Coal-mine operators need to watch kilometres of belt conveyor for hot rollers, smoke, gas and damage, without sending people to walk beside the belt. They need a rope-towed monorail inspection robot. It hangs under a steel rail and an endless rope, driven by the plant, pulls it to and fro. It looks ahead, takes zoom and thermal pictures all round, measures gas and smoke, listens, speaks and reports by radio. It works day and night. There is no electricity along the route, and nobody to change batteries.

The rail is a straight IPE 80 beam (80 x 46 mm, web 3.8, flanges 5.2). Its hangers and splices take the top flange, and all space above that flange's underside out to 100 mm either side of the rail's middle. The 8 mm rope runs 228 mm beside the rail's middle and 108 mm above its underside. It rises up to 10 mm over support rollers, which the robot must pass.

| Item | Target or limit |
|---|---|
| Volume | 60 a year |
| Speed | 0.5 m/s on patrol, 1 m/s peak |
| Slope | 20 degrees, both ways |
| Mass | 70 kg |
| Size | 1050 mm long, 550 mm wide, 670 mm below the rail's underside |
| Power on board | 60 W on patrol; 3 h with the rope at rest |
| Moving cameras | 0.5 kg; pan all round at 40 degrees/s; tilt 90 degrees up and down at 30 degrees/s |
| Rope lost on the slope | stops and holds itself, even with a flat battery |
| Rail end | survives a run into it at 1 m/s |
| Surroundings | firedamp, dust, water, slurry, up to 40 C; IEC 60079, Group I, level Mb |

# The design

The rope does the travelling, so I need no traction motor. What remains is a trolley that stays on a narrow rail, a source of power, a way to stop if the rope is lost, and electronics that may not ignite firedamp.

I size the loads for 82 kg, because my sum of the pieces lands there and not at the 70 kg asked. On 20 degrees that pulls 82 x 9.81 x sin 20 = 275 N. Making 60 W at 0.5 m/s takes 120 N, or about 160 N with losses. I take 440 N at the rope, and let either grip carry all of it.

**Where the power comes from**

A battery alone would need 60 W x 24 h = 1440 Wh a day. That is about seven packs of 205 Wh and 2.2 kg, with a charging contact in a gassy roadway. I make the power from the robot's own motion instead.

Driving a generator from a carrying wheel fails. A quarter of the weight is 201 N, which at a friction of 0.3 pulls only 60 N. So two polyurethane-tyred wheels pinch the rail's web. A spring of 295 N acts on a lever 77 mm from its pivot, with the wheel at 40 mm, and gives 295 x 77/40 = 568 N. The 100 mm driving wheel then needs a friction of 160/568 = 0.28. Three grooves in its tyre drain water and slurry.

Wheels, spring and gears sit on one carrier that floats 4 mm each way and follows the web, so the trolley's guides never fight the preload. At patrol speed the wheel turns at 95 rpm. Two stages of 57 to 18 teeth bring the generator to about 950 rpm. Gears and shafts are 42CrMo4. The generator hangs in a turned steel flameproof case with joints at least 13 mm long.

One 25.6 V, 8 Ah pack covers standstill. When it is full, the generator board shorts the generator, so no surplus has to be burnt inside the box.

**Staying on the rail**

Four 60 mm wheels run on the lower flange. Guide rollers on the flange's edges would depend on rolling tolerances of its width and offset, so mine run on the web. The rope pulls 228 mm off centre. That twists the trolley by 440 x 0.228 = 100 N m, and the guides, 256 mm apart along the rail, take 392 N at each end. The wheels' tops stay 9.6 mm below the top flange.

I estimate that the weight lies 21 mm beside the web, while the middle of each wheel's contact with the flange is only 15.5 mm out. The trolley tends to lean, so a counter roller under the rail at each wheel holds it level. Four steel hooks reach over the flange in case a wheel breaks.

The tow arms stand outside the hangers' space. Each carries a head that can swing up 14 degrees, which lifts the rope about 15 mm over a support roller. Jaw and cap stand only 3 and 3.5 mm proud of the rope, and ramp down at their ends. The arm is 25 mm steel. At its foot the pull bends it by 440 x 121 = 53 N m, or about 11 MPa. The rope runs 82 mm beside the foot's middle, so it also twists the arm by 36 N m, which adds about 5 MPa of shear there.

**When the rope lets go**

A brake on the generator is the obvious stop, but it only works through the tyre: 568 x 0.3 = 170 N against 275 N. I keep a small centrifugal one to slow an overspeed and do not count on it.

The stop is a pair of toothed eccentrics under the rail, one for each direction. A permanent magnet holds each one 3 mm clear of the flange without power; a pulse in its coil lets it go, and it wedges under the flange. Its pin hangs on disc springs set to 1.5 kN, which keeps the pinch within bounds as flange thickness and tyre wear vary. At a friction of 0.5 from the teeth it holds 750 N. The speed monitor trips it at 1.3 m/s. The generator alone can feed the monitor from 0.5 m/s, so a flat battery does not disarm it.

At the rail ends, 82 kg at 1 m/s carries 41 J into a cellular buffer rated at 300 J.

**The box and the camera head**

One flameproof box holds the battery, the main boards and the radio. It must stand a 1 MPa test. A flat lid over the 286 x 318 mm opening would need about 10 mm of plate and weigh 10.6 kg. A 6 mm lid with three ribs weighs about 8 kg, and the ribs have hand slots. The test pushes with 91 kN, or 5.7 kN on each of sixteen M8 screws. At 60 a year a casting pattern is hard to justify, so the box is laser-cut, bent and welded S355, with the joint ground after welding.

The box hangs from the trolley on four tubes. With the side pods off, the lid slides out sideways between them, and the robot stays on its rail.

Outside the box, only the generator's and the isolator's leads carry full power. They run unbroken through flameproof glands. The antenna's lead passes a flameproof coaxial feed-through. Everything else passes intrinsic-safety barriers and can be plugged. The head's steppers take more than a safe plug should pass as winding current, so each one's driver is potted on its back.

The head hangs under the nose on a hollow spindle with a slip ring, so it can pan without end. A belt drive would need a brake to hold its aim. A single-start 50:1 worm with a lead angle of 3.3 degrees holds by itself. I allow 3 N m for seals, leads and dirt. The motor gives 0.28 N m at 333 rpm, which is 40 degrees/s, and 0.28 x 50 x 0.36 = 5 N m arrives; with dry grease it is 3.5 N m. Tilt uses the same motor, worm and ratio.

I keep light alloys off the outside, where a blow could strike sparks. The covers are vacuum-formed flame-retardant PC-ABS with static-dissipative paint. Injection moulds of that size do not pay at 60 sets. Brackets are cut and bent, and round pieces are turned.

**Putting it together**

The box is welded, ground and pressure-tested first, then filled from above. The generator module is built on its carrier and hung under the trolley's channel, and the trolley is bolted to the tubes. Head, sensors and covers follow. The lid goes in once the power leads are plugged, then the side pods slide onto hooks. On site the robot rolls onto the rail, the guide and counter rollers are set, and the grips close on the rope.

**Against the brief**

- Volume: no process here needs costly moulds or dies; the hours for five a month must still be worked out.
- Speed: the wheels, gears and generator suit 0.5 m/s. At 1 m/s the generator's 1915 rpm come close to the 2000 that wake its brake; if it drags in tests with a worn tyre, it must be set higher.
- Slope: the arms carry the pull easily, with about 21 MPa in their necks against a yield of 235. I estimate 1.9 kN for each grip, to be pull-tested.
- Mass: missed, at about 82 kg. The steel box and lid are about 25 kg of it. I see no cheap way to lose 12 kg with light alloys kept off the outside, so I ask the buyer whether the rail's hangers and the rope drive can take 82 kg. If not, 12 kg must come off before release.
- Size: met, with 925 mm long, 496 mm wide and 601 mm below the rail at the camera's lowest swing.
- Hangers: met; at the top flange's height the tow parts stay 130 mm or more from the rail's middle, even when swung up. Rope: a roller's 10 mm and the jaw's 3 take 13 of the 15 mm lift, but the jaw tilts too; its clearance must be worked out with the plant's roller width.
- Power: 60 W depends on tyre grip on a wet web, to be tested. Standstill is met with a new, full pack: 205 Wh / 60 W = 3.4 h. An aged pack below 180 Wh misses it, so a larger one must be fitted before release. The pack refills only from what the patrol leaves over, and at the full 60 W that is nothing. After 3 h at rest the robot must patrol with less switched on: at 40 W, the 180 Wh take 180 / 20 = 9 h to come back. Until then a second stop of 3 h is not covered. Unless the buyer accepts that, the tyres need more preload, to draw more of the generator's 100 W.
- Cameras: 0.3 kg fitted. Range and speeds are met by calculation, but looking steeply up the cameras see only the robot's own underside. Pictures upward stay open: the head must move out from under the nose if the buyer needs them.
- Other senses: lamps, front camera, gas and smoke sensors, microphone and loudspeaker are fitted; radio cover must be planned with the buyer.
- Lost rope: missed on a route of kilometres; drop and bite are also to be tested. By calculation a catch holds 750 N against 275 N, if its teeth reach a friction of 0.5. A broken rope's loose end would add about 0.8 N a metre on the slope, so more than some 600 m of it could drag the robot downhill, where it can hit someone. Before release, the catches, and the wheels and cheeks that bear their pinch, must be made to stop and hold the robot together with the longest loose end: for 2 km that is more than 275 + 0.8 x 2000 = 1875 N. Neither this change nor the 12 kg saving is in the model yet: it still has the 750 N catches, with wheels and cheeks not yet strengthened, and weighs about 82 kg. On gentler slopes the robot may never reach the 1.3 m/s that trips a catch: at 10 degrees it is pulled with 140 N, while making 60 W holds it back with 160 N. It then rolls on until the station reports its rope at rest, which drops the catch; without that report only the rail's end stops it. A way to drop the catch there too must be found before release, and is not in the model yet.
- Rail end: the buffer can take the robot's own energy, 41 J against 300 J. The buffer's force on bracket and trolley is still to be calculated. Each kilometre of moving rope would add about 116 J, so an end switch, tripped by magnets on the web, must stop the rope first.
- Surroundings: to be tested and certified. I estimate 300 MPa in the lid's ribs at the pressure test, against a yield of 355, which is a thin margin; the lid must be calculated in full before release. The generator board's diodes may reach 120 C; a heat balance must show that they and the battery stand 40 C outside.

Two more trade-offs remain. Each worm mount is reamed together with its plate, so the two must be replaced as a pair. The guide and counter rollers must be set by hand, clear of the thickest web and flange on the route.

design.py (build123d, millimetres) builds the pieces and their assembly, and ends with product, the parts list, where each made piece names the folder of its shop programs. Its other words: bodies: what moves as one, the first standing still; joins: how the copies of a body hold; joints: a tree, each at 0 in the pose drawn; stops: copies that meet at the end of a range; couples: gears, screws, belts and cables; followers: pushed along until they touch; springs: their two ends; cables: drawn only; order: each copy with the way it comes from, and how far; show: about six seconds of the product at work; stands: false if it is held, hung or bolted down; mounted: what a wall, door or bench holds; part_of: the larger machine; yearly: how many are made in a year; spec: the ratings, loads, sizes and flows of such a product; drives: what moves each axis; tools: tool points with their payload; tolerances: datums, sizes and fits that matter, by piece. Part 1 of 5:

FILE: design.py
"""Rope-towed monorail inspection robot for mine conveyors. The rail runs along y, the nose points to -y."""
import functools
import math

from build123d import *


RIGHT, LEFT, BACK, FRONT, UP, DOWN = (1, 0, 0), (-1, 0, 0), (0, 1, 0), (0, -1, 0), (0, 0, 1), (0, 0, -1)
SIDES = (1, -1)
EDGE, LEAD_IN, PRESS, SLIDE_FIT = 0.5, 0.3, 0.04, 14.99  # bearings slide onto 15 g6
EDGE_BREAK = 0.3  # cut edges that a hand meets are tumbled, or chamfered by this where the piece is too large to tumble
CLEAR = {3: 3.4, 4: 4.5, 5: 5.5, 6: 6.6, 8: 9, 10: 11, 12: 13}
CLIP_T, CLIP_GROOVE = 1, {12: (11.5, 1.1), 15: (14.3, 1.1)}  # DIN 471
KEYS = {4: (10, 2.5, 1.8), 5: (16, 3, 2.3)}  # DIN 6885 A: length, depth in the shaft and in the hub
NECK, NECK_HOLE = (20, 16), 20.5  # M20 x 1.5 necks of lamps, sensors, sockets and glands
CABLE, GLAND_L, FLATS_L = 7, 25, 12
DOWEL_D, DOWEL_L, DOWEL_IN, DOWEL_HOLE = 3, 10, 7, 8  # ISO 2338 m6 in reamed holes

# The trolley stays 9 below the top flange, which is left to the plant's hanger clamps and splice plates
RAIL_H, RAIL_W, RAIL_WEB, RAIL_FLANGE, RAIL_ROOT = 80, 46, 3.8, 5.2, 5
RAIL_Z, RAIL_Y = 582, (-900, 1100)
ROPE_D, ROPE_X, ROPE_Z = 8, 228, 690
BUFFER_D, BUFFER_L, BUFFER_STUD, STRIKER_SIZE = 63, 63, (10, 25), (64, 56, 4.76)  # 40 J at 1 m/s and 93 J at the brake's 1.5 m/s, within 47 of stroke
BUFFER_T, BUFFER_R, BUFFER_W, BUFFER_BACK, BUFFER_DROP, BUFFER_HOLES = 9.53, 15, 64, 80, (33, 62), [(s * 14.5, 34) for s in SIDES]
MAGNET_SIZE, MAGNET_Z = (3, 40, 10), 597.5  # a magnet on the web trips the end switch short of each buffer
STOPPING_WAY = 250  # on a full route it is 1500, for the time that the rope takes to stop

# Trolley
BOGIE_Y, DECK_Z, DECK_T = (10, 398), 559, 7.94
MID_Y, DECK_UNDER = sum(BOGIE_Y) / 2, DECK_Z - DECK_T
BAR_X, BAR_HALF, PAD_HALF, PAD_REACH, TONGUE_HALF = (-104, 184), 38, 86, (74, 86), 58
TONGUE_WINDOW, PAD_WINDOW = (100, 72, 30), (56, 96, 32)  # from the axle, and their sizes
ANGLE_T, ANGLE_R = 6.35, 8
CHEEK_X, CHEEK_TOE, CHEEK_TOP, CHEEK_HALF, CHEEK_R, CHEEK_BOLTS = 100, 60, 634, 35, 11, [(72, -20), (72, 20)]
CHEEK_IN = CHEEK_X - ANGLE_T
HOOK_Z, HOOK_BOLT, HOOK_BACK, HOOK_FRONT, HOOK_HIGH = 602, (22, 19), 8.5, 44, 52
HOOK_FINGER = [(76, 576), (30, 590), (9, 590), (9, 602), (76, 628)]  # 3 above the rail's flange
SWITCH_AT, SWITCH_NECK, SWITCH_EAR, AXLE_HOLE = (35, 601.5), 87, 24, 12.2  # beside the wheel and over the flange, 8 from the magnets
WHEEL_D, WHEEL_W, WHEEL_X = 60, 27, 8  # wheels and rollers
WHEEL_Z = RAIL_Z + RAIL_FLANGE + WHEEL_D / 2
WHEEL_HUB = [(50, WHEEL_W)], [(30, 2), (34.99, 22), (37, 1.6), (34.99, 1.4)]  # M7 seat for two 6202, DIN 472 groove
WHEEL_TYRE = [(WHEEL_D, WHEEL_W)], [(50.1, WHEEL_W)]
AXLE_NOSE = [(SLIDE_FIT, 2.9), CLIP_GROOVE[15], (SLIDE_FIT, 22)]
WHEEL_AXLE = [*AXLE_NOSE, (20, 6), (24, CHEEK_IN - WHEEL_X - 30), (12, 23)], None
AXLE_FLATS, PIVOT_FLATS = (19, 72), (15, 26)  # spanner flats: across, and where along the pin
SPEED_AT, SPEED_GAP, POLE_RING = 22, 1, (50, 38, 2)  # the speed is read at a carrying wheel, which drives nothing and so does not skid
SPEED_NECK, SPEED_L = (8, CHEEK_X - WHEEL_X - WHEEL_W - POLE_RING[2] - SPEED_GAP), 12
# The guide rollers run on the web, above the end magnets, so the flange's width and offset do not count. Set 0.5 clear of the thickest web (4.5), they keep
# it 3.5 from the axles, its root 0.5 from the tyres and the end magnets 2.5 from the wheels
ROLLER_X, ROLLER_IN, ROLLER_Z, ROLLER_W, ROLLER_COLLAR = RAIL_WEB / 2 + 20, 66, 607, 11, 2
ROLLER_SET = 2  # roller arms sit in wide holes and counter rollers in slots; both are set clear of the thickest rail, but stand here touching it
ROLLER_PIN = [(20, ROLLER_COLLAR), (SLIDE_FIT, ROLLER_W + 0.2), CLIP_GROOVE[15], (SLIDE_FIT, 2.7)], [(6.2, 17)]
ROLLER_ARM = [(31, DECK_Z), (57, DECK_Z), (57, 574), (38, ROLLER_Z - ROLLER_COLLAR), (13, ROLLER_Z - ROLLER_COLLAR), (13, 591), (31, 591)]
ROLLER_ARM_T, ROLLER_ARM_SCREWS, ROLLER_ARM_HOLE, ROLLER_ARM_THREAD = 12.7, (37, 50), 7.5, 14
# A counter roller under each wheel keeps it down on slopes, and the robot upright, whose weight lies 21 beside the web
COUNTER_D, COUNTER_W, COUNTER_X, COUNTER_OUT, COUNTER_LUG, COUNTER_SLOT = 19, 11, 15, 24, (28, 20), 8.4
COUNTER_Z = RAIL_Z - COUNTER_D / 2

# Rail catches, one for each way; they drop only on a runaway. A permanent magnet holds a toothed eccentric 3 under the rail (1.5 under the thickest flange).
# Let go by a pulse, it wedges itself at 13 degrees and turns on to the end of its slot, 7 higher. Its pin hangs on disc springs that give way at 1.5 kN, so it
# pinches the flange against the tyres with 1.5 to 2.3 kN, on flanges of 4.7 to 6.7 and with tyres worn to their limit of 57 across. That holds 0.75 to 1.15 kN,
# against 275 N on a slope of 20 degrees. A pull the other way frees the wedge; 20 N on the tail lifts it back, and it stays up without power
CATCH_IN, CATCH_Z, CATCH_T, CATCH_GAP, CATCH_STOP, CATCH_LUG, CATCH_FORK = 12, 530, 9.53, 10.2, 36, (34, 32), 15.3
CAM_R, CAM_OFF, CAM_TOOTH, CAM_PITCH, CATCH_HEEL, CATCH_TAIL, CATCH_TONGUE = 49, 12, 1.5, 5, [(-15, -4), (-6, -15)], 64, (5, 8)
CATCH_BITE = math.degrees(math.asin((RAIL_Z - CATCH_Z - CAM_R) / CAM_OFF))
CATCH_SLOT = -44, CAM_R * math.sin(math.radians(CATCH_STOP - CATCH_BITE + 2 * CAM_PITCH)) - CAM_OFF * math.cos(math.radians(CATCH_STOP))
CATCH_BORE, CATCH_PIN_D, CATCH_PIN_L, CATCH_FLAT, CATCH_BOLT_X, CATCH_BOLT_HOLE = 15, 14.95, 68, (4.5, 21), 24, 8.4  # flats: under the pin's axis, and their length
CATCH_PIN = [(CATCH_PIN_D, CATCH_PIN_L)], None
DISC_STACK = 20, 8.2, 26  # drawn up by 4 to 750 N each; the thickest flange takes 2.6 more
HOLD_AT, HOLD_D, HOLD_L, KEEPER_T, KEEPER_THREAD, CATCH_SPRING_AT = 52, 20, 22, 3, 6, 31
KEEPER_WASHER = 9, 3.2, 1  # the keeper rocks on rubber, and so lies flat on the poles; its screw is run down only to touch
CATCH_D, CATCH_WIRE, CATCH_COILS, CATCH_FREE, CATCH_FITTED = 13.5, 1.2, 8, 50, HOLD_L + KEEPER_T + KEEPER_WASHER[2]  # 34 N, 20 N at the magnet
KEEPER_Z = DECK_UNDER - CATCH_FITTED - CATCH_Z

# Tow arms and grips
FOOT_X, FOOT_T, FOOT_WINDOW, FOOT_BOLTS = (106, 184), 9.53, 36, [(x, y) for x in (122, 168) for y in (-27, 27)]
ARM_T, ARM_BASE, ARM_NECK, ARM_TOP, ARM_PIN = 25, (122, 170), (152, 174), 665, (163, 654)
TOW_X, TOW_HALF, TOW_Z, TOW_HOLE, GRIP_Z, GRIP_HOLE = (146, 190), 19, (645, 691), 8.2, 677, 10.5
TOW_SLOT, TOW_LIFT, TOW_BOLT = ARM_T + 0.2, 14, (60, 22)  # the heads swing up by this angle, 15 at the rope, as the grips ride over a rope roller
JAW_X, JAW_GAP, JAW_HEEL, JAW_SCREWS, JAW_LUG, JAW_UNDER = 204, 1, 4, [(218, -14), (218, 14)], (10, 24), 668
JAW_GROOVE = 7.94  # under the rope's size, so that the screws squeeze it over the heel
JAW_PLAN = [(JAW_X, 22), (ROPE_X - 6, 45), (ROPE_X + 6, 45), (ROPE_X + 10, 20)]
JAW_BACK, CAP_BACK, JAW_TIP = 7, 7.5, 4.8  # from the rope's middle: jaw and cap stand 3 and 3.5 proud of it, and ramp down to 0.8 at both ends
GRIP_SLEEVE = [(20, JAW_X - TOW_X[1])], [(GRIP_HOLE, JAW_X - TOW_X[1])]

# Generator module. Both wheels, the spring and the gearing ride on one carrier, which floats under the channel and follows the web
CHANNEL_X, CHANNEL_HALF, CHANNEL_Z, CHANNEL_T, CHANNEL_R = (-128, 167), 70, (532, 578), 3.42, 4
WEB_Z, WEB_UNDER = CHANNEL_Z[1], CHANNEL_Z[1] - CHANNEL_T
END_T, STOP_SCREWS, STOP_SCREW_L, CHANNEL_EARTH, CHANNEL_WINDOW = 4.76, (571, 547), 10, (70, 544), ((-30, 10), (76, 60))
FLOAT, FLOAT_GAP, FLOAT_BUSHES = 4, 0.3, [(112, -42), (112, 42), (-90, 0)]
FLOAT_BUSH = [(12, CHANNEL_T + FLOAT_GAP), (22, 3)], [(CLEAR[5], CHANNEL_T + FLOAT_GAP + 3)]
CARRIER_X, CARRIER_HALF, CARRIER_LEG, CARRIER_T, CARRIER_R = (-126, CHANNEL_X[1] + END_T - STOP_SCREW_L - FLOAT), 62, 24, 4.76, 5
CARRIER_Z, CARRIER_WINDOW = WEB_UNDER - FLOAT_GAP, ((-38, 10), (76, 64))
CARRIER_UNDER = CARRIER_Z - CARRIER_T
FRICTION_D, FRICTION_W, FRICTION_Z, FRICTION_HOLES = 100, 22, CARRIER_Z + 32, (6, 28, 22)
FRICTION_HUB = [(88, FRICTION_W)], [(15, FRICTION_W)]
FRICTION_TYRE = [(FRICTION_D, 4), *[(FRICTION_D - 3, 2), (FRICTION_D, 4)] * 3], [(88.1, FRICTION_W)]  # three grooves drain water and slurry
MODULE, WHEEL_TEETH, PINION_TEETH, GEAR_W, BACKLASH = 1.5, 57, 18, 12, 0.12  # two stages step up 1 : 10; their case is packed with EP gear grease
TYRE_SQUEEZE = 0.4  # what the preload flattens the friction tyre by
SHAFT_X, CENTRES = (RAIL_WEB + FRICTION_D) / 2 - TYRE_SQUEEZE, MODULE * (WHEEL_TEETH + PINION_TEETH) / 2
LAY_X = SHAFT_X + CENTRES
GEAR_SEAT = [(11.97, 1.9), CLIP_GROOVE[12], (11.97, GEAR_W)]
SHAFT_Z, LAY_Z, SEAT = CARRIER_Z - 22, CARRIER_Z - 39, 15.01  # bearing seats 15 m5; shafts and gears are of quenched and tempered bar, good for 700 MPa on the flanks, of which 100 W take 570
WHEEL_SHAFT = [*GEAR_SEAT, (SLIDE_FIT, 5.9), CLIP_GROOVE[15], (SEAT, 28), (20, 4), (SLIDE_FIT, FRICTION_W), CLIP_GROOVE[15], (SLIDE_FIT, 1.9)], None
PINION_W, PINION_AT, GEAR_KEY_AT, FRICTION_KEY_AT = 14, 19, 9, 65
LAYSHAFT = [*GEAR_SEAT, (18, 4), (MODULE * (PINION_TEETH + 2), PINION_W), (20, 6), (SEAT, 28), CLIP_GROOVE[15], (SLIDE_FIT, 1.9)], None
GEAR_WHEEL = [(MODULE * (WHEEL_TEETH + 2), GEAR_W)], [(12, GEAR_W)]
GEAR_HOLES = (6, 25, 20)
PINION = [(20, 8), (MODULE * (PINION_TEETH + 2), PINION_W)], [(10, 8 + PINION_W)]
BLOCK_SIZE, BLOCK_BORE, BLOCK_LIP, BLOCK_SCREWS = (100, 52, 30), (34.99, 28), 30, [(x, y) for x in (-43, 43) for y in (-20, 20)]  # M7 seats for 6202: 1.35 kN, 37000 h
BEARING_SPACER = [(34.9, 6)], [(BLOCK_LIP, 2), (16, 2), (BLOCK_LIP, 2)]  # its web keeps it on the shaft's middle until the block's bore takes it, and then stands 0.5 clear
CARRIER_BORE = 30.8  # the widest shoulder for a 6202; the layshaft's pinion passes it
CASE_R, CASE_WALL, CASE_Z, CASE_FLOOR, CASE_EAR, CASE_SEAT, CASE_RECESS = 50, 3, CARRIER_UNDER - 48, 7, 6, 1.5, 95.2
TIE, TIE_THREAD, CASE_THREAD = 37, 12, 16
CASE_EARS = [(x, y) for x in (-TIE, CENTRES + TIE) for y in (-TIE, TIE)]
TIE_BOLTS = [(x, y) for x in (-TIE, TIE) for y in (-TIE, TIE)]
GENERATOR_D, GENERATOR_L, GENERATOR_PILOT, GENERATOR_SCREWS = 74, 50, 34, [(x, y) for x in (-20, 20) for y in (-20, 20)]
GENERATOR_SINK, GENERATOR_THREAD, BRAKE_L, BRAKE_SCREW, ENCODER_L, ENCODER_EARS = 6, 8.5, 16, 34, 14, 22
BRAKE_D, BRAKE_BORE, BRAKE_FLANGE, BRAKE_FLOOR = 61, 58, 76, 3  # the shoes run clear of the drum up to 1 m/s; the encoder's screws end in its floor
# Shield, tube and cap are a flameproof housing to IEC 60079-1, Group I, under 500 cm3: both spigots and the shaft's way are 13 long or more (12.5 is asked),
# with gaps of 0.1 and 0.32 (0.4 is allowed). The seals lie outside these paths, no screw hole goes through, and the gland has eight threads in a faced boss
TUBE_D, TUBE_BORE, TUBE_L, FLAME_PATH, SHAFT_WAY, SHAFT_SEAL, O_RING = 95, 88, 106, 14, 10.32, (14, 3), (85, 2)
TUBE_SPIGOT, SHIELD_FLANGE, GENERATOR_CAP_T, GLAND_BOSS = [(TUBE_BORE - 0.1, FLAME_PATH), (O_RING[0], 2.65), (TUBE_BORE - 0.1, 2.35)], 3, 5, (30, 7)
GENERATOR_SHIELD = ([*TUBE_SPIGOT, (TUBE_D, SHIELD_FLANGE), (GENERATOR_PILOT - 0.05, CASE_FLOOR - CASE_SEAT)],
                    [(82, 7.5), (GENERATOR_PILOT, 2.5), (SHAFT_WAY, FLAME_PATH + EDGE), SHAFT_SEAL])
GENERATOR_TUBE = [(TUBE_D, TUBE_L)], [(TUBE_BORE, TUBE_L)]
GENERATOR_CAP = [GLAND_BOSS, (118, GENERATOR_CAP_T), *reversed(TUBE_SPIGOT)], [(NECK[0], GLAND_BOSS[1] + GENERATOR_CAP_T), (80, 19)]
IDLER_X, IDLER_TOP, LEVER_Z, LEVER_T = -(RAIL_WEB + WHEEL_D) / 2, 633, 590, 12.7
PIVOT_AT, PIVOT_HOLE, SPRING_Y, SPRING_X = (-45, MID_Y - 40), 10.2, MID_Y + 37, -60
SPRING_FITTED, SPRING_FREE, SPRING_D, SPRING_WIRE, SPRING_COILS = 40, 51, 22, 3.2, 6  # 295 N, 570 N on each wheel; the adjuster keeps it so until both tyres have lost 1.5
ADJUSTER_L = 35
SPRING_Z = LEVER_Z + LEVER_T / 2
IDLER_AXLE = [*AXLE_NOSE, (20, IDLER_TOP - 24 - LEVER_Z - LEVER_T), (12 + PRESS, 12)], None
LEVER_PIVOT = [(10, 18), (18, LEVER_Z - CARRIER_Z), (11.95, LEVER_T + 0.2), CLIP_GROOVE[12], (11.95, 2)], None
SPRING_CUP = [(24, 6), (15, 6)], [(8.2, 3), (0, 9)]
LUG_X, LUG_T, LUG_SIZE = -114, 9.53, (24, 34)
CAP_X, CAP_SLOPE, CAP_PILLAR = (30, 154), 13, 32
CAP_TOP = CARRIER_Z + BLOCK_SIZE[2] + CAP_PILLAR + 3

# Flameproof box to IEC 60079-1
# At the 1 MPa test the floor sees 255 MPa, the end walls 260, the ribs 280 and those of the lid 300, against the 355 of S355
BOX_Y, BOX_HALF, BOX_Z, BOX_T, BOX_R, BOX_TEST = (88, 440), 152, (142, 292), 4.76, 12, 10
FLOOR_Z, BOX_MID = BOX_Z[0] + BOX_T, sum(BOX_Y) / 2
WALL_T, FRONT_WALL, REAR_WALL = 6.35, [(168, 138), (182, 152), (182, 190), (157, 230), (157, BOX_Z[1])], [(147, 138), (157, 148), (157, BOX_Z[1])]
RIB_Y, RIB_HIGH, RIB_LEG, RIB_R = (207.5, 320.5), 38, (24, 10), 10
FLANGE_T, FLANGE_OPENING, FLANGE_EAR = 9.2, (286, 318), (40, 11)  # joint 33 wide, 20 to the screws' holes; both faces are ground and greased
LID_T, LID_SIZE, LID_PITCH = 6, (352, 384), (83.5, 91.5)
LID_RIB, LID_HANDLE = [(156, 0), (156, 10), (80, 46)], (19, 90, 22)  # a hand slot in each rib: its middle's height, and its size
LID_Z = BOX_Z[1] + FLANGE_T
LID_TOP = LID_Z + LID_T
HANGER_X, HANGER_Y = 72, [BOX_MID - s * 204 for s in SIDES]  # no lead passes the lid: it comes out sideways between the posts, with the robot on its rail
HANGERS = [(s * HANGER_X, y) for y in HANGER_Y for s in SIDES]
LID_SCREWS = [(j * LID_PITCH[0], BOX_MID + k * LID_PITCH[1]) for j in range(-2, 3) for k in range(-2, 3) if 2 in (abs(j), abs(k))]
LID_JACKS = [(2 * s * LID_PITCH[0], BOX_MID + s * LID_PITCH[1] / 2) for s in SIDES]  # two of the lid's screws, turned in here, break the joint
# Every entry seals on an O-ring and has eight threads in a welded boss. The two power leads run unbroken through flameproof glands, and are plugged only inside
# the box; the antenna has a coaxial feed-through; the intrinsically safe leads have potted sockets
FRONT_ENTRIES = {"nose": (-108, 247), "head": (0, 247), "antenna": (108, 247), "camera": (-108, 207)}
REAR_ENTRIES = {"end switch": (-112, 266), "rear sensor": (-26, 266), "catches": (26, 266), "generator": (112, 266),
                "stop": (-126, 226), "wheel speed": (0, 226), "signal lamp": (126, 226), "reader": (-126, 186), "isolator": (126, 186)}
POWER_ENTRIES = "generator", "isolator"
ENTRY_L, ENTRY_HEX, ENTRY_SPIGOT, ENTRY_PLUG, PLUG_HOLE = 12, 5, (12, 8), (15, 30), 24  # keyed M12 x 1 plugs to IEC 61076-2
COAX_SPIGOT, COAX_PLUG, COAX_PITCH = (15.88, 10), (20, 34), 25.4 / 24  # type N to IEC 61169-16, 5/8-24 UNEF
ENTRY_BOSS = [(28, ENTRY_L)], [(NECK[0], ENTRY_L)]
HANGER_L = DECK_UNDER - LID_Z
HANGER_POST = [(20, HANGER_L)], [(12, 28), (10, HANGER_L - 56), (12, 28)]  # tube 20 x 5
FLOOR_BOSS = [(12, 40)], [(0, 26), (5, 14)]
TRAY_Z, TRAY_T, TRAY_HALF, TRAY_Y, TRAY_NOTCH = FLOOR_Z + 40, 3.04, 140, (112, 315), (26, 10)
TRAY_SCREWS = [(s * 128, y) for s in SIDES for y in (120, 305)]
BATTERY_SIZE, BATTERY_SOCKET, BATTERY_PLAY, STRAP_W, STRAP_T, STRAP_R, STRAP_SCREW = (200, 90, 100), (60, 31), 0.5, 30, 1.52, 2, 122
FOAM_SIZE, FOAM_FITTED = (160, STRAP_W, 6), 4.2
BATTERY_Y = RIB_Y[1] + WALL_T / 2 + BATTERY_PLAY + BATTERY_SIZE[1] / 2
BOARD_T, BOARD_HOLE, BOARD_SIZE, BOARD_LIFT, BOARD_HOLES = 1.6, 3.2, (120, 90), 10, [(x, y) for x in (-55, 55) for y in (-40, 40)]
CONTROL_AT, CHARGER_AT = (-62, 262), (62, 262)
PLUG_H = 12  # keyed upright plugs, by their places on each board
CHARGER_PLUGS = {"generator": (-26, 34), "battery": (28, 34), "control": (-30, -34), "isolator": (28, -34)}
CONTROL_PLUGS = {"supply": (34, 35), "lines": (-28, 35), "nose": (-40, -35), "head": (-16, -35), "computer": (10, -35), "switch": (26, -35), "radio": (40, -35)}
DRIVER_PLUGS = {"slip ring": (20, 0), "pan": (-26, -34), "tilt": (34, 34), "home": (56, -18), "encoder": (36, -34), "zoom": (16, -34), "thermal": (-4, -34)}
MODULE_Y, MODULE_L, LUG_REACH, SOCKET_H = 162, 60, 5, 8
MODULES = {"nose barrier": (-112, 48, 44, 6), "head barrier": (-58, 48, 44, 6), "switch": (-8, 44, 22, 6), "computer": (55, 76, 36, 2), "radio": (117, 40, 20, 3)}  # x, width, height, sockets

# Covers: their paint is static-dissipative (under 1 gigohm) and earthed by their screws. They are fairings, open below; what is in them is sealed by itself
COVER_WALL, COVER_EDGE, COVER_SCREW, DRAFT, TOOL_RUN, GLUE_LINE = 3, 7, 6, 3, 12, 0.1
SEAM = [(159, 177), (190, 205), (190, 376), (131, 469)]
NOSE_FRONT, NOSE_FLAT, NOSE_CREASE, CHIN_Z, CHIN_Y, CHIN_UNDER = -156, 100, (150, -135), 212, -118, 182
BROW_Y, BROW_R, BROW_TOP, BROW_CORNER, WINDOW_Z, WINDOW_HOLE = -174, 53, 432, (50, 423), 382, 70.6
SHELF, SCOOP_END = [(58, -156, 380), (150, -135, 359), (178, -55, 374)], (177, -42)
COLLAR_FRONT, COLLAR_STEP, COLLAR_CABLE, COLLAR_BOSS, COLLAR_EARTH_AT = 2, 5, 14, 15, (129, 12)
HAND_HOLE_Z, HAND_HOLE = 365, (110, 70, 15)  # to the distributor's plugs
TAIL_Y, TAIL_BASE, TAIL_END = (482, 665), [(145, 166), (172, 193), (172, 315), (145, 342)], (112, 188, 328)  # it stands off the box, to leave its plugs in reach
POD_X, POD_UPPER, POD_LOWER, POD_GROOVE = 197, 238, 233, 230
POD_LOBES = [
    (POD_UPPER, [(30, 268), (462, 268), (462, 362), (418, 390), (42, 390), (30, 380)]),
    (POD_UPPER, [(380, 298), (496, 298), (510, 312), (510, 364), (498, 375), (380, 375)]),
    (POD_UPPER, [(135, 322), (282, 322), (282, 447), (252, 480), (152, 480), (135, 464)]),
    (POD_GROOVE, [(36, 212), (459, 212), (459, 322), (36, 322)]),
    (POD_LOWER, [(64, 152), (476, 152), (516, 194), (516, 234), (504, 246), (30, 246), (30, 186)]),
    (POD_LOWER, [(32, 202), (464, 202), (464, 252), (450, 263), (32, 263)])]
POD_WAIST = [(30, 242), (462, 242), (462, 282), (30, 282)]
POD_BOSS, POD_BOSS_D, POD_BOSS_X, POD_DISH, POD_KEEL = (163, 318), (138, 116, 92), 248, 3, [(POD_LOWER, 178), (POD_X + 6, 152)]
POD_SCREWS, POD_CABLE = [(150 + 85 * k, 192) for k in range(3)], (235, 442)
POD_HOOKS, POD_SLIDE, POD_WINDOW = [(125, 278), (405, 278)], 14, ((222, 450), (64, 36))  # the pod slides forward onto two hooks, and the screws lock it
POD_CUTOUTS = [((265, 340), (400, 64)), ((265, 236), (400, 44)), ((208, 402), (110, 28))]
POD_STUD_L = POD_LOWER - COVER_WALL - BOX_HALF
POD_STUD = [(10, POD_STUD_L)], [(0, POD_STUD_L - 16), (5, 16)]
POD_HOOK = [(14, POD_X - COVER_WALL - BOX_HALF - 0.6), (8, 4), (14, 3)], None
BEACON_AT, BEACON_HOLE, BEACON_BED, SEAL_T = (216, 235), 12.5, 0.15, 1
BEACON_D, BEACON_H, BEACON_WINDOW = 30, 38, (12, 10, -120)

# Nose: pillars carry a plate with the sensors, and the cover
PLATE_T, FRAME_T, FRAME_R, FRAME_HALF, FRAME_TOP, FRAME_TOE, PILLAR, FRAME_PILLAR = 3.04, 4.76, 5, 66, 292, -56, 90, 100
PLATE_Y = NOSE_FRONT + COVER_WALL + PILLAR
FRAME_Y = PLATE_Y + PLATE_T + FRAME_PILLAR + FRAME_T
FRAME_HOLES = [(s * 50, z) for s in SIDES for z in (217, 277)]
BRACKET_HOLES = 60, 64  # for the plugs of spindle and box
FRAME_BOSS = [(18, BOX_Y[0] - FRAME_Y - COVER_WALL), (14, COVER_WALL)], [(0, BOX_Y[0] - FRAME_Y - 20), (8, 20)]
PLATE_OUTLINE, PLATE_WINDOW = [(68, 204), (140, 227), (140, 267), (100, 292), (100, 372), (146, 394), (146, 422), (135, 432)], ((0, 245), (60, 56))
PLATE_CUTOUTS = [PLATE_WINDOW, ((0, 326), (136, 56)), *[((s * 64, 398), (64, 40)) for s in SIDES]]
HUB_AT, HUB_SIZE, HUB_PORTS = (0, 330), (30, 154, 18), 10
PANEL_SIZE, PANEL_Z, PANEL_GAP, PANEL_SCREWS = (202, 100, 25), 240, 34, [(s * 82, z) for s in SIDES for z in (228, 272)]
PANEL_SINK, PANEL_BORE = 9, 9.5
PANEL_SPACER = [(22, PANEL_GAP)], [(5.5, PANEL_GAP)]
READER_SIZE, READER_Z, READER_SCREWS, READER_CABLE, READER_VENT = (180, 150, 25), 204, [(s * 50, z) for s in SIDES for z in (205, 240)], 222, 10
STOP_Z, STOP_L, ISOLATOR_X, ISOLATOR_PEG, REAR_SENSOR_X = 302, 45, 68, (14, 4), -65  # the stop button stands 20 proud of all round it
TAIL_HOLES = [(READER_SCREWS, COVER_SCREW), ([(0, READER_CABLE)], COLLAR_CABLE), ([(0, STOP_Z), (ISOLATOR_X, STOP_Z)], NECK_HOLE), ([(REAR_SENSOR_X, STOP_Z)], 18.5),
              ([(ISOLATOR_X, STOP_Z - ISOLATOR_PEG[0])], ISOLATOR_PEG[1] + 0.2)]
TAIL_STUD_L = TAIL_Y[1] - COVER_WALL - BOX_Y[1]
TAIL_STUD = [(10, TAIL_STUD_L)], [(0, TAIL_STUD_L - 16), (5, 16)]
LAMP_AT, LAMP_L, LAMP_FLOOR, LAMP_HOLE = (129, 414), 66, 5, 44
LAMP_MODULE_L = LAMP_L - LAMP_FLOOR - 5
LAMP_BARREL = [NECK, (42, LAMP_L)], [(10, NECK[1] + LAMP_FLOOR), (34, LAMP_MODULE_L), (38, 5)]
SENSOR_AT, SENSOR_NECK, SLEEVE_L, SLEEVE_HOLE = (122, 246), 36, 105, 34
SENSOR_SLEEVE = [NECK, (32, SLEEVE_L)], [(10, NECK[1] + SLEEVE_L - 42), (18, 42)]
WINDOW_RING = [(70, 7), (78, 3)], [(64.2, 6), (60, 4)]
SMOKE_AT, GAS_AT, MICROPHONE_AT = (85, -86), (120, -26), (-100, -30)
GAS_SIZE, GAS_SCREW, GAS_THREAD, SMOKE_SLOTS = (46, 42, 36), (23, -12, 7), 10, (12, 3, 16)  # a screw holds the gas sensor's guard; slots: count, width, height

# Pan-tilt head
PAN_Y, PAN_POSE, PAN_TOP, PAN_PCD, PAD_SIZE, PAD_T, PAD_BORE = -8, 36, 170, 100, 90, 15.88, 66.5  # four M8 on a 100 circle
SPINDLE_Z, FLAT_L, FLAT_DEPTH = 63, 8, 0.5
DRUM_TOP, DRUM_T, DRUM_FLOOR_T, DRUM_R, DRUM_X, DRUM_CORNER, FORK_END = 108, 3.42, 1.21, 146, -10, 14, (142, 108)
CEILING = DRUM_TOP - DRUM_T
DRUM_UNDER = CEILING - PILLAR
SPINDLE_BORE, SPINDLE_STEP, SPINDLE_FLANGE, SPINDLE_FLOOR, SPINDLE_THREAD = 18.5, 10, 12, 100, 19
SPINDLE = [(30, 81), (35, 14), (116.8, SPINDLE_STEP), (120, SPINDLE_FLANGE - SPINDLE_STEP), (66, 3)], [(SPINDLE_BORE, SPINDLE_FLOOR), (60, 10)]
PAN_HUB = [(66, 48.5)], [(46.99, 36), (42, 5), (47, 7.5)]  # two 6906 in an N7 seat, seal 35 x 47 x 7
PAN_SPACER = [(35, 18)], [(30.1, 18)]
HUB_PCD, HUB_HOLE, HUB_THREAD = 57, 42, 13
NECK_SLEEVE_D, NECK_SLEEVE_BORE, NECK_SLEEVE_L = 120, 117, 58.5  # it hangs from the spindle like a bell, 1.5 over the drum, and sheds water
NECK_SLEEVE = [(NECK_SLEEVE_D, NECK_SLEEVE_L)], [(NECK_SLEEVE_BORE, NECK_SLEEVE_L)]
NECK_SCREWS, NECK_THREAD = range(10, 360, 45), 9
SKIRT_T, SKIRT_END, SKIRT_SCREW, FLANK_T, FLANK_R, FORK_WALL_T = 1.21, 10, 28, 2.66, 3.2, 1.52
TILT_X, TILT_Z, FORK_HALF, FORK_BACK, FORK_T = 108, 58, 63, 47, 7.94
TILT_SEAT, TILT_LIP = (29.99, 7), 27  # M7 seat for a 6903
FORK_OUT, FORK_SCREWS, FORK_PINS, FORK_THREAD, DRUM_PILLARS = FORK_HALF + FORK_T, (60, 134), (90, 126), 12, [(-122, s * 62) for s in SIDES]
WORM_MODULE, WORM_TEETH, WORM_D, WORM_W, WORM_L, WORM_H = 0.8, 50, 14, 8, 20, 22.5  # 50 : 1, lead angle 3.3 degrees: it locks itself; it runs in synthetic worm-gear grease
WORM_LEAD, WORM_CENTRES = math.pi * WORM_MODULE, (WORM_MODULE * WORM_TEETH + WORM_D) / 2
WORM_HELIX, WORM_RIM, WORM_WHEEL_LEAD = math.degrees(math.atan(WORM_MODULE / WORM_D)), WORM_MODULE * (WORM_TEETH + 2), math.pi * WORM_TEETH * WORM_D
WORM_BACK, WORM_SCREW, WORM_PLAY, WORM_SEAT = 31, 5, 0.06, 15.99  # N7 seats for three F625: the flanges of two take the thrust both ways, the third lets the worm slide
WORM = [(4.99, 16), (8, 5), (WORM_D + 2 * WORM_MODULE, WORM_L), (8, 4), (5, 15.5)], None
WORM_ENDS = {WORM_D + 2 * WORM_MODULE: 2}  # both ends are chamfered to below the root, so the thread runs out blunt; 16 of it stay full, and the wheel uses 11.4
COUPLING_X, COUPLING_D, COUPLING_L, COUPLING_SCREWS = -42, 14, 20, (4, 16)
MOUNT_X, MOUNT_STEADY, MOUNT_HALF, MOUNT_BASE, MOUNT_POST, MOUNT_RELIEF = (-53, -47, 15, 23), (-20, -15), 18, 6.5, (11, 33), 21.5
MOUNT_SCREWS, MOUNT_PINS = [(-36, 13), (10, 13)], [(-27, 13), (0, 13)]
MOTOR_SIDE, MOTOR_L, MOTOR_HOLES, MOTOR_PILOT = 35, 52, 26, 22  # NEMA 14
# Each stepper's chopper is cast in resin on the motor's back, to IEC 60079-18, so that the windings' current never leaves the potting
POT_SIDE, POT_WALL, POT_R, POT_LAP, POT_DEPTH, CHOPPER_SIZE = 38.1, 1.2, 2.4, 10, 20, (33, 33)
CHOPPER_PAD_AT, CHOPPER_PAD, CHOPPER_LIFT = (7, -3), (9, 24), 3  # between the driver's pins; it holds the board off the motor for the pour
CHOPPER_PLUGS = {"supply": (0, 13), "windings": (-4.5, -2)}
PAN_WHEEL = [(36, WORM_H + DRUM_T - WORM_W / 2), (WORM_RIM, WORM_W), (36, 7)], [(30.03, WORM_H + DRUM_T + WORM_W / 2 + 7)]
TILT_WHEEL = [(28, WORM_H - 1 - WORM_W / 2), (WORM_RIM, WORM_W)], [(17.04, WORM_H - 1 + WORM_W / 2)]
WHEEL_SCREW = 11
BARREL_D, BARREL_L, BARREL_SCREWS, SPIGOT, SPIGOT_SCREW, CAP_FIT, CAP_T = 116, 112, (90, 210, 330), 7.5, 3, 109.9, 4
BARREL = [(BARREL_D, BARREL_L)], [(110, BARREL_L)]
DRIVE_CAP, IDLE_CAP = [([(CAP_FIT, SPIGOT), (BARREL_D, CAP_T), (21, 3), (17.01, pin)], [(98, SPIGOT), (10, 7 + pin)]) for pin in (35, 24)]  # trunnions 17 m5
HOOD_X, HOOD_L, HOOD_PLAY, ZOOM_Y, THERMAL_Y = 46, 26, 0.2, -21, 29
ZOOM_HOOD = [(54, HOOD_L)], [(46, HOOD_L - 6), (50.2, 6)]
THERMAL_HOOD = [(38, HOOD_L)], [(30, HOOD_L - 6), (34.2, 6)]
CRADLE_Z, CRADLE_HALF, CRADLE_LEG, CRADLE_SCREWS, CAMERA_SCREW = -21, 22, 20, [(s * 12, 34) for s in SIDES], 14
DRIVER_X, DRIVER_SIZE, DRIVER_DROP, DRIVER_HOLES, SLIP_STUB = -44, (130, 88), 50, [(x, y) for x in (-58, 58) for y in (-38, 38)], 5
DRIVER_OPENING, TILT_ENCODER_EARS = ((-DRIVER_X, 0), 8.2), 27
HOME_X = 28  # the pan wheel's set screw stands out as the flag, 1.5 from the home sensor


def at(place, way=UP, x_dir=None):
    return Location(Plane(place, x_dir=x_dir, z_dir=way))


def polar(radius, angle):
    return radius * math.cos(math.radians(angle)), radius * math.sin(math.radians(angle))


def mirrored(half):
    """A closed outline from its half on +x."""
    return half + [(-x, y) for x, y in reversed(half)]


def length(steps):
    return sum(run for _, run in steps)


def contour(steps, inside=False, chamfers=None):
    """Corners (r, z) along steps of (diameter, length). Edges that stand out are chamfered, but for those of grooves; larger chamfers go by their diameter."""
    corners, z, out, chamfers = [], 0, -1 if inside else 1, chamfers or {}
    for k, (d, run) in enumerate(steps):
        for j, end, way in ((k - 1, z, 1), (k + 1, z + run, -1)):
            drop = out * (d - steps[j][0]) / 2 if 0 <= j < len(steps) else 9
            beside_groove = 0 < j < len(steps) - 1 and steps[j][1] <= 4 and out * steps[j][0] < out * steps[2 * j - k][0]
            c = 0 if d == 0 or drop <= 0 or beside_groove else chamfers.get(d, min(EDGE, drop / 2, run / 4))
            corners += [(d / 2 - out * c, end), (d / 2, end + way * c)][::way] if c else [(d / 2, end)]
        z += run
    return corners


def half_section(outside, inside=None, chamfers=None):
    """The sketch that a turned piece is revolved from."""
    with BuildSketch(Plane.XZ) as section:
        Polygon(*contour(outside, chamfers=chamfers), *reversed(contour(inside or [(0, length(outside))], True)), align=None)
    return section.sketch


def turned(steps):
    with BuildPart() as p:
        revolve(half_section(*steps), Axis.Z)
    return p.part


def sawn_tube(d, wall, run):
    with BuildPart() as p:
        with BuildSketch():
            Circle(d / 2)
            Circle(d / 2 - wall, mode=CUT)
        extrude(amount=run)
    return p.part


def bent_strip(back, thickness, radius):
    """The section of a bent strip: its back runs through these corners, and the metal lies to the left."""
    points = [Vector(p) for p in back]
    ways = [(b - a).normalized() for a, b in zip(points, points[1:])]
    lefts = [Vector(-w.Y, w.X) for w in ways]
    face = [p + (a + b) * (thickness / (1 + a.dot(b))) for p, a, b in zip(points, [lefts[0], *lefts], [*lefts, lefts[-1]])]
    with BuildSketch() as section:
        Polygon(*points, *reversed(face), align=None)
        for k in range(1, len(points) - 1):
            hollow, crest = (face[k], points[k]) if ways[k - 1].cross(ways[k]).Z > 0 else (points[k], face[k])
            fillet(section.vertices().sort_by_distance(hollow)[0], radius)
            fillet(section.vertices().sort_by_distance(crest)[0], radius + thickness)
    return section.sketch


def bores(places, d, depth=None, sunk=False):
    """Holes under these places, for a piece to subtract; with sunk, countersunk for an ISO 10642 screw of that size."""
    with BuildPart() as p:
        with Locations(*places):
            Cylinder((CLEAR[d] if sunk else d) / 2, depth, align=(Align.CENTER, Align.CENTER, Align.MAX))
            if sunk:
                Cone(d / 2, 1.12 * d, 0.62 * d, align=(Align.CENTER, Align.CENTER, Align.MAX))
    return p.part


def dowel_holes(places):
    """Blind, with the drill's point."""
    with BuildPart() as p:
        with Locations(*places), Locations((0, 0, -DOWEL_HOLE)):
            Cylinder(DOWEL_D / 2, DOWEL_HOLE, align=ON_FLOOR)
            Cone(0, DOWEL_D / 2, 0.3 * DOWEL_D, align=(Align.CENTER, Align.CENTER, Align.MAX))
    return p.part


def gear_outline(module, teeth, turn=0, backlash=BACKLASH):
    """Involute teeth of 20 degrees, one of them on +x."""
    pitch = module * teeth / 2
    base, root, tip = pitch * math.cos(math.radians(20)), pitch - 1.25 * module, pitch + module
    roll = lambda r: math.tan(math.acos(base / r)) - math.acos(base / r)
    half = lambda r: math.degrees((math.pi * module / 2 - backlash) / (2 * pitch) + roll(pitch) - roll(max(r, base)))
    low = max(root, base)
    edges = []
    for k in range(teeth):
        middle = turn + 360 * k / teeth
        for s in SIDES:
            edges.append(Edge.make_three_point_arc(*[polar(r, middle + s * half(r)) for r in (low, (low + tip) / 2, tip)]))
            if low > root:
                edges.append(Edge.make_line(polar(root, middle + s * half(low)), polar(low, middle + s * half(low))))
        edges.append(Edge.make_line(polar(tip, middle - half(tip)), polar(tip, middle + half(tip))))
        edges.append(Edge.make_line(polar(root, middle + half(low)), polar(root, middle + 360 / teeth - half(low))))
    with BuildSketch() as outline:
        add(Face(Wire(edges)))
    return outline.sketch


def key_seat(width, shaft_d, z):
    """The pocket for a DIN 6885 key on the +x side of a shaft."""
    run, depth, _ = KEYS[width]
    with BuildPart() as p:
        with BuildSketch(Plane.YZ.offset(shaft_d / 2 - depth)):
            with Locations((0, z)):
                SlotOverall(run, width, rotation=90)
        extrude(amount=width)
    return p.part


def flatted(steps, across, z):
    """A turned pin with two spanner flats."""
    with BuildPart() as p:
        revolve(half_section(*steps), Axis.Z)
        with Locations((0, 0, z)), GridLocations(across + 10, 0, 2, 1):
            Box(10, 30, FLATS_L, mode=CUT)
    return p.part


def cutouts(windows, radius=10):
    """The sketch of these windows (middle, size)."""
    with BuildSketch() as holes:
        for middle, size in windows:
            with Locations(middle):
                RectangleRounded(*size, radius)
    return holes.sketch


def keyway(width, bore):
    with BuildSketch() as slot:
        Rectangle(bore / 2 + KEYS[width][2], width, align=(Align.MIN, Align.CENTER))
    return slot.sketch


ON_FLOOR, CUT = (Align.CENTER, Align.CENTER, Align.MIN), Mode.SUBTRACT


# Covers

def facet(a, b, c):
    """The plane through three corners, taken anticlockwise from outside."""
    a, b, c = Vector(a), Vector(b), Vector(c)
    return Plane(a, z_dir=(b - a).cross(c - a))


def leaning(a, b, pull, draft=DRAFT):
    """The wall on the edge from a to b (anticlockwise about the pull), leaning in by the draft."""
    out = (Vector(b) - Vector(a)).cross(Vector(pull)).normalized()
    return Plane(a, z_dir=out + Vector(pull) * math.tan(math.radians(draft)))


def both_sides(*planes):
    return [Plane((s * p.origin.X, p.origin.Y, p.origin.Z), z_dir=(s * p.z_dir.X, p.z_dir.Y, p.z_dir.Z)) for p in planes for s in SIDES]


def faceted(planes, inset):
    """The body that these planes bound, with round edges; inset by a wall, it is the room inside."""
    with BuildPart() as body:
        Box(3000, 3000, 3000)
        for plane in planes:
            split(bisect_by=plane.offset(-COVER_EDGE), keep=Keep.BOTTOM)
        offset(amount=COVER_EDGE - inset, kind=Kind.ARC)
    return body.part


NOSE_BELLY = leaning((0, 0, SEAM[0][1]), (1, 0, SEAM[0][1]), FRONT)
NOSE_CHIN = facet((0, CHIN_Y, CHIN_UNDER), (1, NOSE_FRONT, CHIN_Z), (0, NOSE_FRONT, CHIN_Z))
SOUNDER = at((0, (CHIN_Y + NOSE_FRONT) / 2, (CHIN_UNDER + CHIN_Z) / 2), NOSE_CHIN.z_dir, RIGHT)
SMOKE, GAS, MICROPHONE = [at((x, y, SEAM[0][1] - y * math.tan(math.radians(DRAFT))), NOSE_BELLY.z_dir, RIGHT) for x, y in (SMOKE_AT, GAS_AT, MICROPHONE_AT)]
COLLAR_EARTH = at((*COLLAR_EARTH_AT, SEAM[0][1] - COLLAR_STEP + (COLLAR_EARTH_AT[1] - COLLAR_FRONT) * math.tan(math.radians(DRAFT))), (0, math.tan(math.radians(DRAFT)), -1), RIGHT)
HUMP_Z = max(z for _, z in POD_LOBES[2][1]) - (BEACON_AT[0] - POD_X) * math.tan(math.radians(DRAFT))
BEACON = at((BEACON_AT[0] - POD_X, BEACON_AT[1], HUMP_Z), (math.tan(math.radians(DRAFT)), 0, 1), BACK)


@functools.cache
def nose_body(inset):
    keel, hip, shoulder, crown = [(x, 0, z) for x, z in SEAM]
    crease, corner, chin = (*NOSE_CREASE, CHIN_Z - 3), (NOSE_FLAT, NOSE_FRONT, CHIN_Z), (NOSE_FLAT - 8, CHIN_Y, CHIN_UNDER)
    top = facet((0, BROW_Y, BROW_TOP), crown, (0, 0, crown[2]))
    hull = [Plane((0, 3 * TOOL_RUN, 0), z_dir=BACK), Plane((0, NOSE_FRONT, 0), z_dir=FRONT), top, NOSE_BELLY, NOSE_CHIN,
            *both_sides(facet(crease, hip, shoulder), facet(keel, hip, crease), facet(chin, crease, corner),
                        leaning((*corner[:2], 0), (*NOSE_CREASE, 0), UP, 0), leaning(shoulder, crown, FRONT, 4))]
    scoop = leaning((*SHELF[0][:2], 0), (*SCOOP_END, 0), UP, 0)
    eaves = leaning((BROW_CORNER[0], BROW_Y, BROW_CORNER[1]), (BROW_CORNER[0] / 2, BROW_Y, BROW_TOP), FRONT, 20)
    with BuildPart() as brow:
        with BuildSketch(Plane.XZ.offset(-NOSE_FRONT - 30)):
            with Locations((0, WINDOW_Z + 94)):
                SlotCenterToCenter(200, 2 * BROW_R, rotation=90)
        extrude(amount=NOSE_FRONT - BROW_Y + 30 - COVER_EDGE, taper=8)
        for plane in (top.offset(-1), *both_sides(eaves)):
            split(bisect_by=plane.offset(-COVER_EDGE), keep=Keep.BOTTOM)
        offset(amount=COVER_EDGE - inset, kind=Kind.ARC)
    with BuildPart() as body:
        add(faceted(hull + both_sides(facet(*SHELF)), inset))
        add(faceted(hull + both_sides(scoop), inset))
        add(brow.part)
    return body.part


@functools.cache
def collar_body(inset):
    rim = [(x, COLLAR_FRONT, z) for x, z in mirrored(SEAM)]
    walls = [leaning(b, a, BACK).offset(COLLAR_STEP) for a, b in zip(rim, rim[1:] + rim[:1])]
    return faceted([*walls, Plane((0, FRAME_Y + COVER_WALL, 0), z_dir=BACK), Plane((0, -3 * TOOL_RUN, 0), z_dir=FRONT)], inset)


@functools.cache
def tail_body(inset):
    keel, hip, shoulder, crown = [(x, TAIL_Y[0], z) for x, z in TAIL_BASE]
    half, low, high = TAIL_END
    walls = [facet((0, *keel[1:]), (0, TAIL_Y[1], low), keel), facet((0, *crown[1:]), crown, (0, TAIL_Y[1], high)),
             *both_sides(facet(hip, (half, TAIL_Y[1], low), shoulder), facet(keel, (half - 16, TAIL_Y[1], low), hip),
                         facet(shoulder, (half - 16, TAIL_Y[1], high), crown))]
    return faceted([*walls, Plane((0, TAIL_Y[1], 0), z_dir=BACK), Plane((0, TAIL_Y[0] - 3 * TOOL_RUN, 0), z_dir=FRONT)], inset)


@functools.cache
def cap_body(inset):
    """The wheel cap, about the middle of the channel's top."""
    x0, x1, y, cut = CAP_X[0] - 3 * TOOL_RUN, CAP_X[1], CHANNEL_HALF, 18
    rim = [(x0, -y, 0), (x1 - cut, -y, 0), (x1, cut - y, 0), (x1, y - cut, 0), (x1 - cut, y, 0), (x0, y, 0)]
    walls = [leaning(a, b, UP, draft) for a, b, draft in zip(rim, rim[1:] + rim[:1], (CAP_SLOPE, 8, 7, 8, CAP_SLOPE, 5))]
    return faceted([*walls, Plane.XY.offset(CAP_TOP - WEB_Z), Plane((0, 0, -3 * TOOL_RUN), z_dir=DOWN)], inset)

@functools.cache
def pod_body(inset):
    """The right pod, with its rim on x = 0."""
    (x0, z0), (x1, z1) = [(x - POD_X, z) for x, z in POD_KEEL]
    keel = facet((x0, 0, z0), (x1, 0, z1), (x1, 1, z1))
    foot, top, dish = [d / 2 for d in POD_BOSS_D]
    high = POD_BOSS_X - POD_X
    with BuildPart() as boss:
        with BuildSketch(Plane.XZ) as section:
            Polygon(*mirrored([(foot, 0), (foot - 1, POD_UPPER - POD_X - 1), (top, high), (dish + 2, high), (dish - 3, high - POD_DISH)]), align=None)
            fillet(section.vertices().filter_by(lambda v: v.Y > 1), 6)
            if inset:
                offset(amount=-inset)
            split(bisect_by=Plane.YZ)
        revolve(axis=Axis.Z)
    with BuildPart() as body:
        for x, outline in POD_LOBES:
            rim = [(0, y, z) for y, z in outline]
            walls = [leaning(a, b, RIGHT) for a, b in zip(rim, rim[1:] + rim[:1])]
            add(faceted([*walls, keel, Plane.YZ.offset(x - POD_X), Plane((-3 * TOOL_RUN, 0, 0), z_dir=LEFT)], inset))
        add(at((-20, *POD_BOSS), RIGHT) * Pos(0, 0, 20) * boss.part)
    return body.part


def pad_notch():
    """Room for the pan pad; it runs out through the back of the collar."""
    with BuildSketch() as notch:
        with Locations((0, PAN_Y + 10)):
            RectangleRounded(PAD_SIZE + 3, PAD_SIZE + 23, 8)
    return notch.sketch


def hand_hole():
    with BuildSketch(Plane.XZ.offset(-FRAME_Y - COVER_WALL)) as hole:
        with Locations((0, HAND_HOLE_Z)):
            RectangleRounded(*HAND_HOLE)
    return hole.sketch


def make_nose_cover():
    with BuildPart() as p:
        add(nose_body(0))
        add(nose_body(COVER_WALL), mode=CUT)
        split(bisect_by=Plane.XZ, keep=Keep.TOP)
        with BuildSketch(Plane.XZ.offset(-BROW_Y + 1)):
            with Locations((0, WINDOW_Z)):
                Circle(WINDOW_HOLE / 2)
        extrude(amount=-8, mode=CUT)
        for (x, z), d in ((LAMP_AT, LAMP_HOLE), (SENSOR_AT, SLEEVE_HOLE)):
            add(bores([at((s * x, NOSE_FRONT, z), FRONT) for s in SIDES], d, 100), mode=CUT)
        add(bores([at((x, NOSE_FRONT, z), FRONT) for x, z in PANEL_SCREWS], COVER_SCREW, 5), mode=CUT)
        add(bores([at((0, NOSE_FRONT, PANEL_Z), FRONT)], COLLAR_CABLE, 5), mode=CUT)
        add(bores([SOUNDER, SMOKE, GAS, MICROPHONE], NECK_HOLE, 5), mode=CUT)
        extrude(Plane.XY.offset(PAN_TOP) * pad_notch(), 20, mode=CUT)
    return p.part


def make_collar():
    with BuildPart() as p:
        add(collar_body(0))
        add(collar_body(COVER_WALL), mode=CUT)
        split(bisect_by=Plane((0, COLLAR_FRONT, 0), z_dir=BACK))
        add(bores([at((x, FRAME_Y + COVER_WALL, z), BACK) for x, z in FRAME_HOLES], COLLAR_BOSS, 5), mode=CUT)
        add(bores([at((x, FRAME_Y + COVER_WALL, z), BACK) for x, z in FRONT_ENTRIES.values()], PLUG_HOLE, 5), mode=CUT)
        add(bores([COLLAR_EARTH * Pos(0, 0, 1)], COVER_SCREW, 5), mode=CUT)
        extrude(hand_hole(), 5, mode=CUT)
        extrude(Plane.XY.offset(PAN_TOP) * pad_notch(), 12, mode=CUT)
    return p.part


def make_tail_cover():
    with BuildPart() as p:
        add(tail_body(0))
        add(tail_body(COVER_WALL), mode=CUT)
        split(bisect_by=Plane((0, TAIL_Y[0], 0), z_dir=BACK))
        for holes, d in TAIL_HOLES:
            add(bores([at((x, TAIL_Y[1], z), BACK) for x, z in holes], d, 5), mode=CUT)
    return p.part


CAP_SCREWS = [(SHAFT_X + CENTRES / 2 + x, y) for x, y in BLOCK_SCREWS if x > 0]


def make_wheel_cap():
    with BuildPart() as p:
        add(cap_body(0))
        add(cap_body(COVER_WALL), mode=CUT)
        split(bisect_by=Plane.XY.offset(1))
        split(bisect_by=Plane.YZ.offset(CAP_X[0]))
        add(bores([(x, y, CAP_TOP - WEB_Z) for x, y in CAP_SCREWS], COVER_SCREW, 5), mode=CUT)
    return p.part


@functools.cache
def pod_shell():
    with BuildPart() as p:
        add(pod_body(0))
        add(pod_body(COVER_WALL), mode=CUT)
        split(bisect_by=Plane.YZ)
        add(bores([at((POD_LOWER - POD_X, y, z), RIGHT) for y, z in POD_SCREWS], COVER_SCREW, 5), mode=CUT)
    return p.part


def make_right_pod():
    with BuildPart() as p:
        add(pod_shell())
        add(bores([BEACON * Pos(0, 0, 1)], BEACON_HOLE, 6), mode=CUT)
    return p.part


def make_left_pod():
    with BuildPart() as p:
        add(pod_shell())
        mirror(about=Plane.YZ, mode=Mode.REPLACE)
    return p.part


def make_pod_back():
    with BuildPart() as p:
        with BuildSketch() as outline:
            for _, lobe in POD_LOBES:
                Polygon(*lobe, align=None)
            Polygon(*POD_WAIST, align=None)
            fillet([v for v in outline.vertices() if not POD_WAIST[0][1] < v.Y < POD_WAIST[2][1] + 10], COVER_EDGE)
            for places, width in ((POD_SCREWS, 10.8), (POD_HOOKS, 8.8)):
                with Locations(*[(y - POD_SLIDE / 2, z) for y, z in places]):
                    SlotCenterToCenter(POD_SLIDE, width, mode=CUT)
            with Locations(*[(y - POD_SLIDE, z) for y, z in POD_HOOKS]):
                Circle(15.5 / 2, mode=CUT)
            with Locations(POD_WINDOW[0]):
                RectangleRounded(*POD_WINDOW[1], 8, mode=CUT)
            add(cutouts(POD_CUTOUTS), mode=CUT)
        extrude(amount=COVER_WALL)
    return p.part


# Rail ends

def make_buffer_bracket():
    with BuildPart() as p:
        extrude(Plane.YZ * bent_strip([(BUFFER_BACK - 12, 0), (0, 0), (0, -BUFFER_DROP[1])], BUFFER_T, BUFFER_R), BUFFER_W / 2, both=True)
        add(bores([(x, y, 0) for x, y in BUFFER_HOLES], CLEAR[6], BUFFER_T), mode=CUT)
        add(bores([at((0, 0, -BUFFER_DROP[0]), FRONT)], CLEAR[10], BUFFER_T), mode=CUT)
    return p.part


# Trolley

def bogie_plate(k):
    """About its axle's middle. A tongue reaches inward to the generator channel."""
    inward, tongue = SIDES[k], MID_Y - BOGIE_Y[0] - CHANNEL_HALF
    with BuildPart() as p:
        with BuildSketch() as outline:
            with Locations((BAR_X[0], 0)):
                Rectangle(BAR_X[1] - BAR_X[0], 2 * BAR_HALF, align=(Align.MIN, Align.CENTER))
            Rectangle(2 * PAD_HALF, PAD_REACH[k], align=(Align.CENTER, Align.MIN))
            with Locations((0, inward * tongue / 2)):
                Rectangle(2 * TONGUE_HALF, tongue)
            fillet([v for v in outline.vertices() if abs(v.Y) < tongue - 1], 8)
            with Locations((0, inward * TONGUE_WINDOW[0])):
                SlotOverall(*TONGUE_WINDOW[1:], mode=CUT)
            if inward < 0:
                with Locations((0, PAD_WINDOW[0])):
                    SlotOverall(*PAD_WINDOW[1:], mode=CUT)
            with Locations((0, inward * (CATCH_IN + sum(CATCH_SLOT) / 2))):
                Rectangle(CATCH_GAP, CATCH_SLOT[1] - CATCH_SLOT[0], mode=CUT)
            for along, d in ((CATCH_SPRING_AT, 6), (HOLD_AT, CLEAR[4])):
                with Locations((0, inward * (CATCH_IN + along))):
                    Circle(d / 2, mode=CUT)
            with Locations(*[(s * CATCH_BOLT_X, inward * CATCH_IN) for s in SIDES]):
                Circle(CLEAR[8] / 2, mode=CUT)
            with Locations(*FOOT_BOLTS):
                Circle(CLEAR[10] / 2, mode=CUT)
            with Locations((sum(FOOT_X) / 2, 0)):
                Circle(FOOT_WINDOW / 2, mode=CUT)
            with Locations(*[(s * x, inward * ROLLER_IN) for x in ROLLER_ARM_SCREWS for s in SIDES]):
                Circle(ROLLER_ARM_HOLE / 2, mode=CUT)
            with Locations(*[(s * HANGER_X, HANGER_Y[k] - BOGIE_Y[k]) for s in SIDES]):
                Circle(CLEAR[12] / 2, mode=CUT)
            with Locations(*[(s * x, y) for x, y in CHEEK_BOLTS for s in SIDES]):
                Circle(8 / 2, mode=CUT)
        extrude(amount=DECK_T)
    return p.part


def make_front_bogie_plate():
    return bogie_plate(0)


def make_rear_bogie_plate():
    return bogie_plate(1)


def make_striker():
    with BuildPart() as p:
        with BuildSketch():
            RectangleRounded(*STRIKER_SIZE[:2], 6)
        extrude(amount=STRIKER_SIZE[2])
    return p.part


def cheek_holes(outward, switch=False):
    """Places and sizes; outward is the way along y to the hook."""
    upright = [(0, WHEEL_Z, AXLE_HOLE), *[(outward * HOOK_BOLT[0], HOOK_Z + s * HOOK_BOLT[1], CLEAR[6]) for s in SIDES]]
    upright += [(-outward * SWITCH_AT[0], SWITCH_AT[1], AXLE_HOLE)] * switch
    return [(Pos(x, y, ANGLE_T), CLEAR[8]) for x, y in CHEEK_BOLTS] + [(at((CHEEK_X, y, z - DECK_Z), RIGHT), d) for y, z, d in upright]


def wheel_cheek(outward, switch=False):
    """As it stands on +x."""
    with BuildPart() as p:
        extrude(Plane.XZ * bent_strip([(CHEEK_TOE, 0), (CHEEK_X, 0), (CHEEK_X, CHEEK_TOP - DECK_Z)], ANGLE_T, CHEEK_R), CHEEK_HALF, both=True)
        fillet(p.edges().filter_by(Axis.X).group_by(Axis.Z)[-1], 4)
        if switch:
            with BuildSketch(Plane.YZ.offset(CHEEK_IN)):
                with Locations((-outward * SWITCH_AT[0], SWITCH_AT[1] - DECK_Z)):
                    Circle(SWITCH_EAR / 2)
            extrude(amount=ANGLE_T)
        for place, d in cheek_holes(outward, switch):
            add(bores([place], d, ANGLE_T), mode=CUT)
    return p.part


def make_leading_cheek():
    return wheel_cheek(-1)


SPEED_HOLE = at((CHEEK_X, -SPEED_AT, WHEEL_Z - DECK_Z), RIGHT)


def make_trailing_cheek():
    with BuildPart() as p:
        add(wheel_cheek(1))
        add(bores([SPEED_HOLE], SPEED_NECK[0], ANGLE_T), mode=CUT)
    return p.part


def make_switch_cheek():
    return wheel_cheek(1, switch=True)
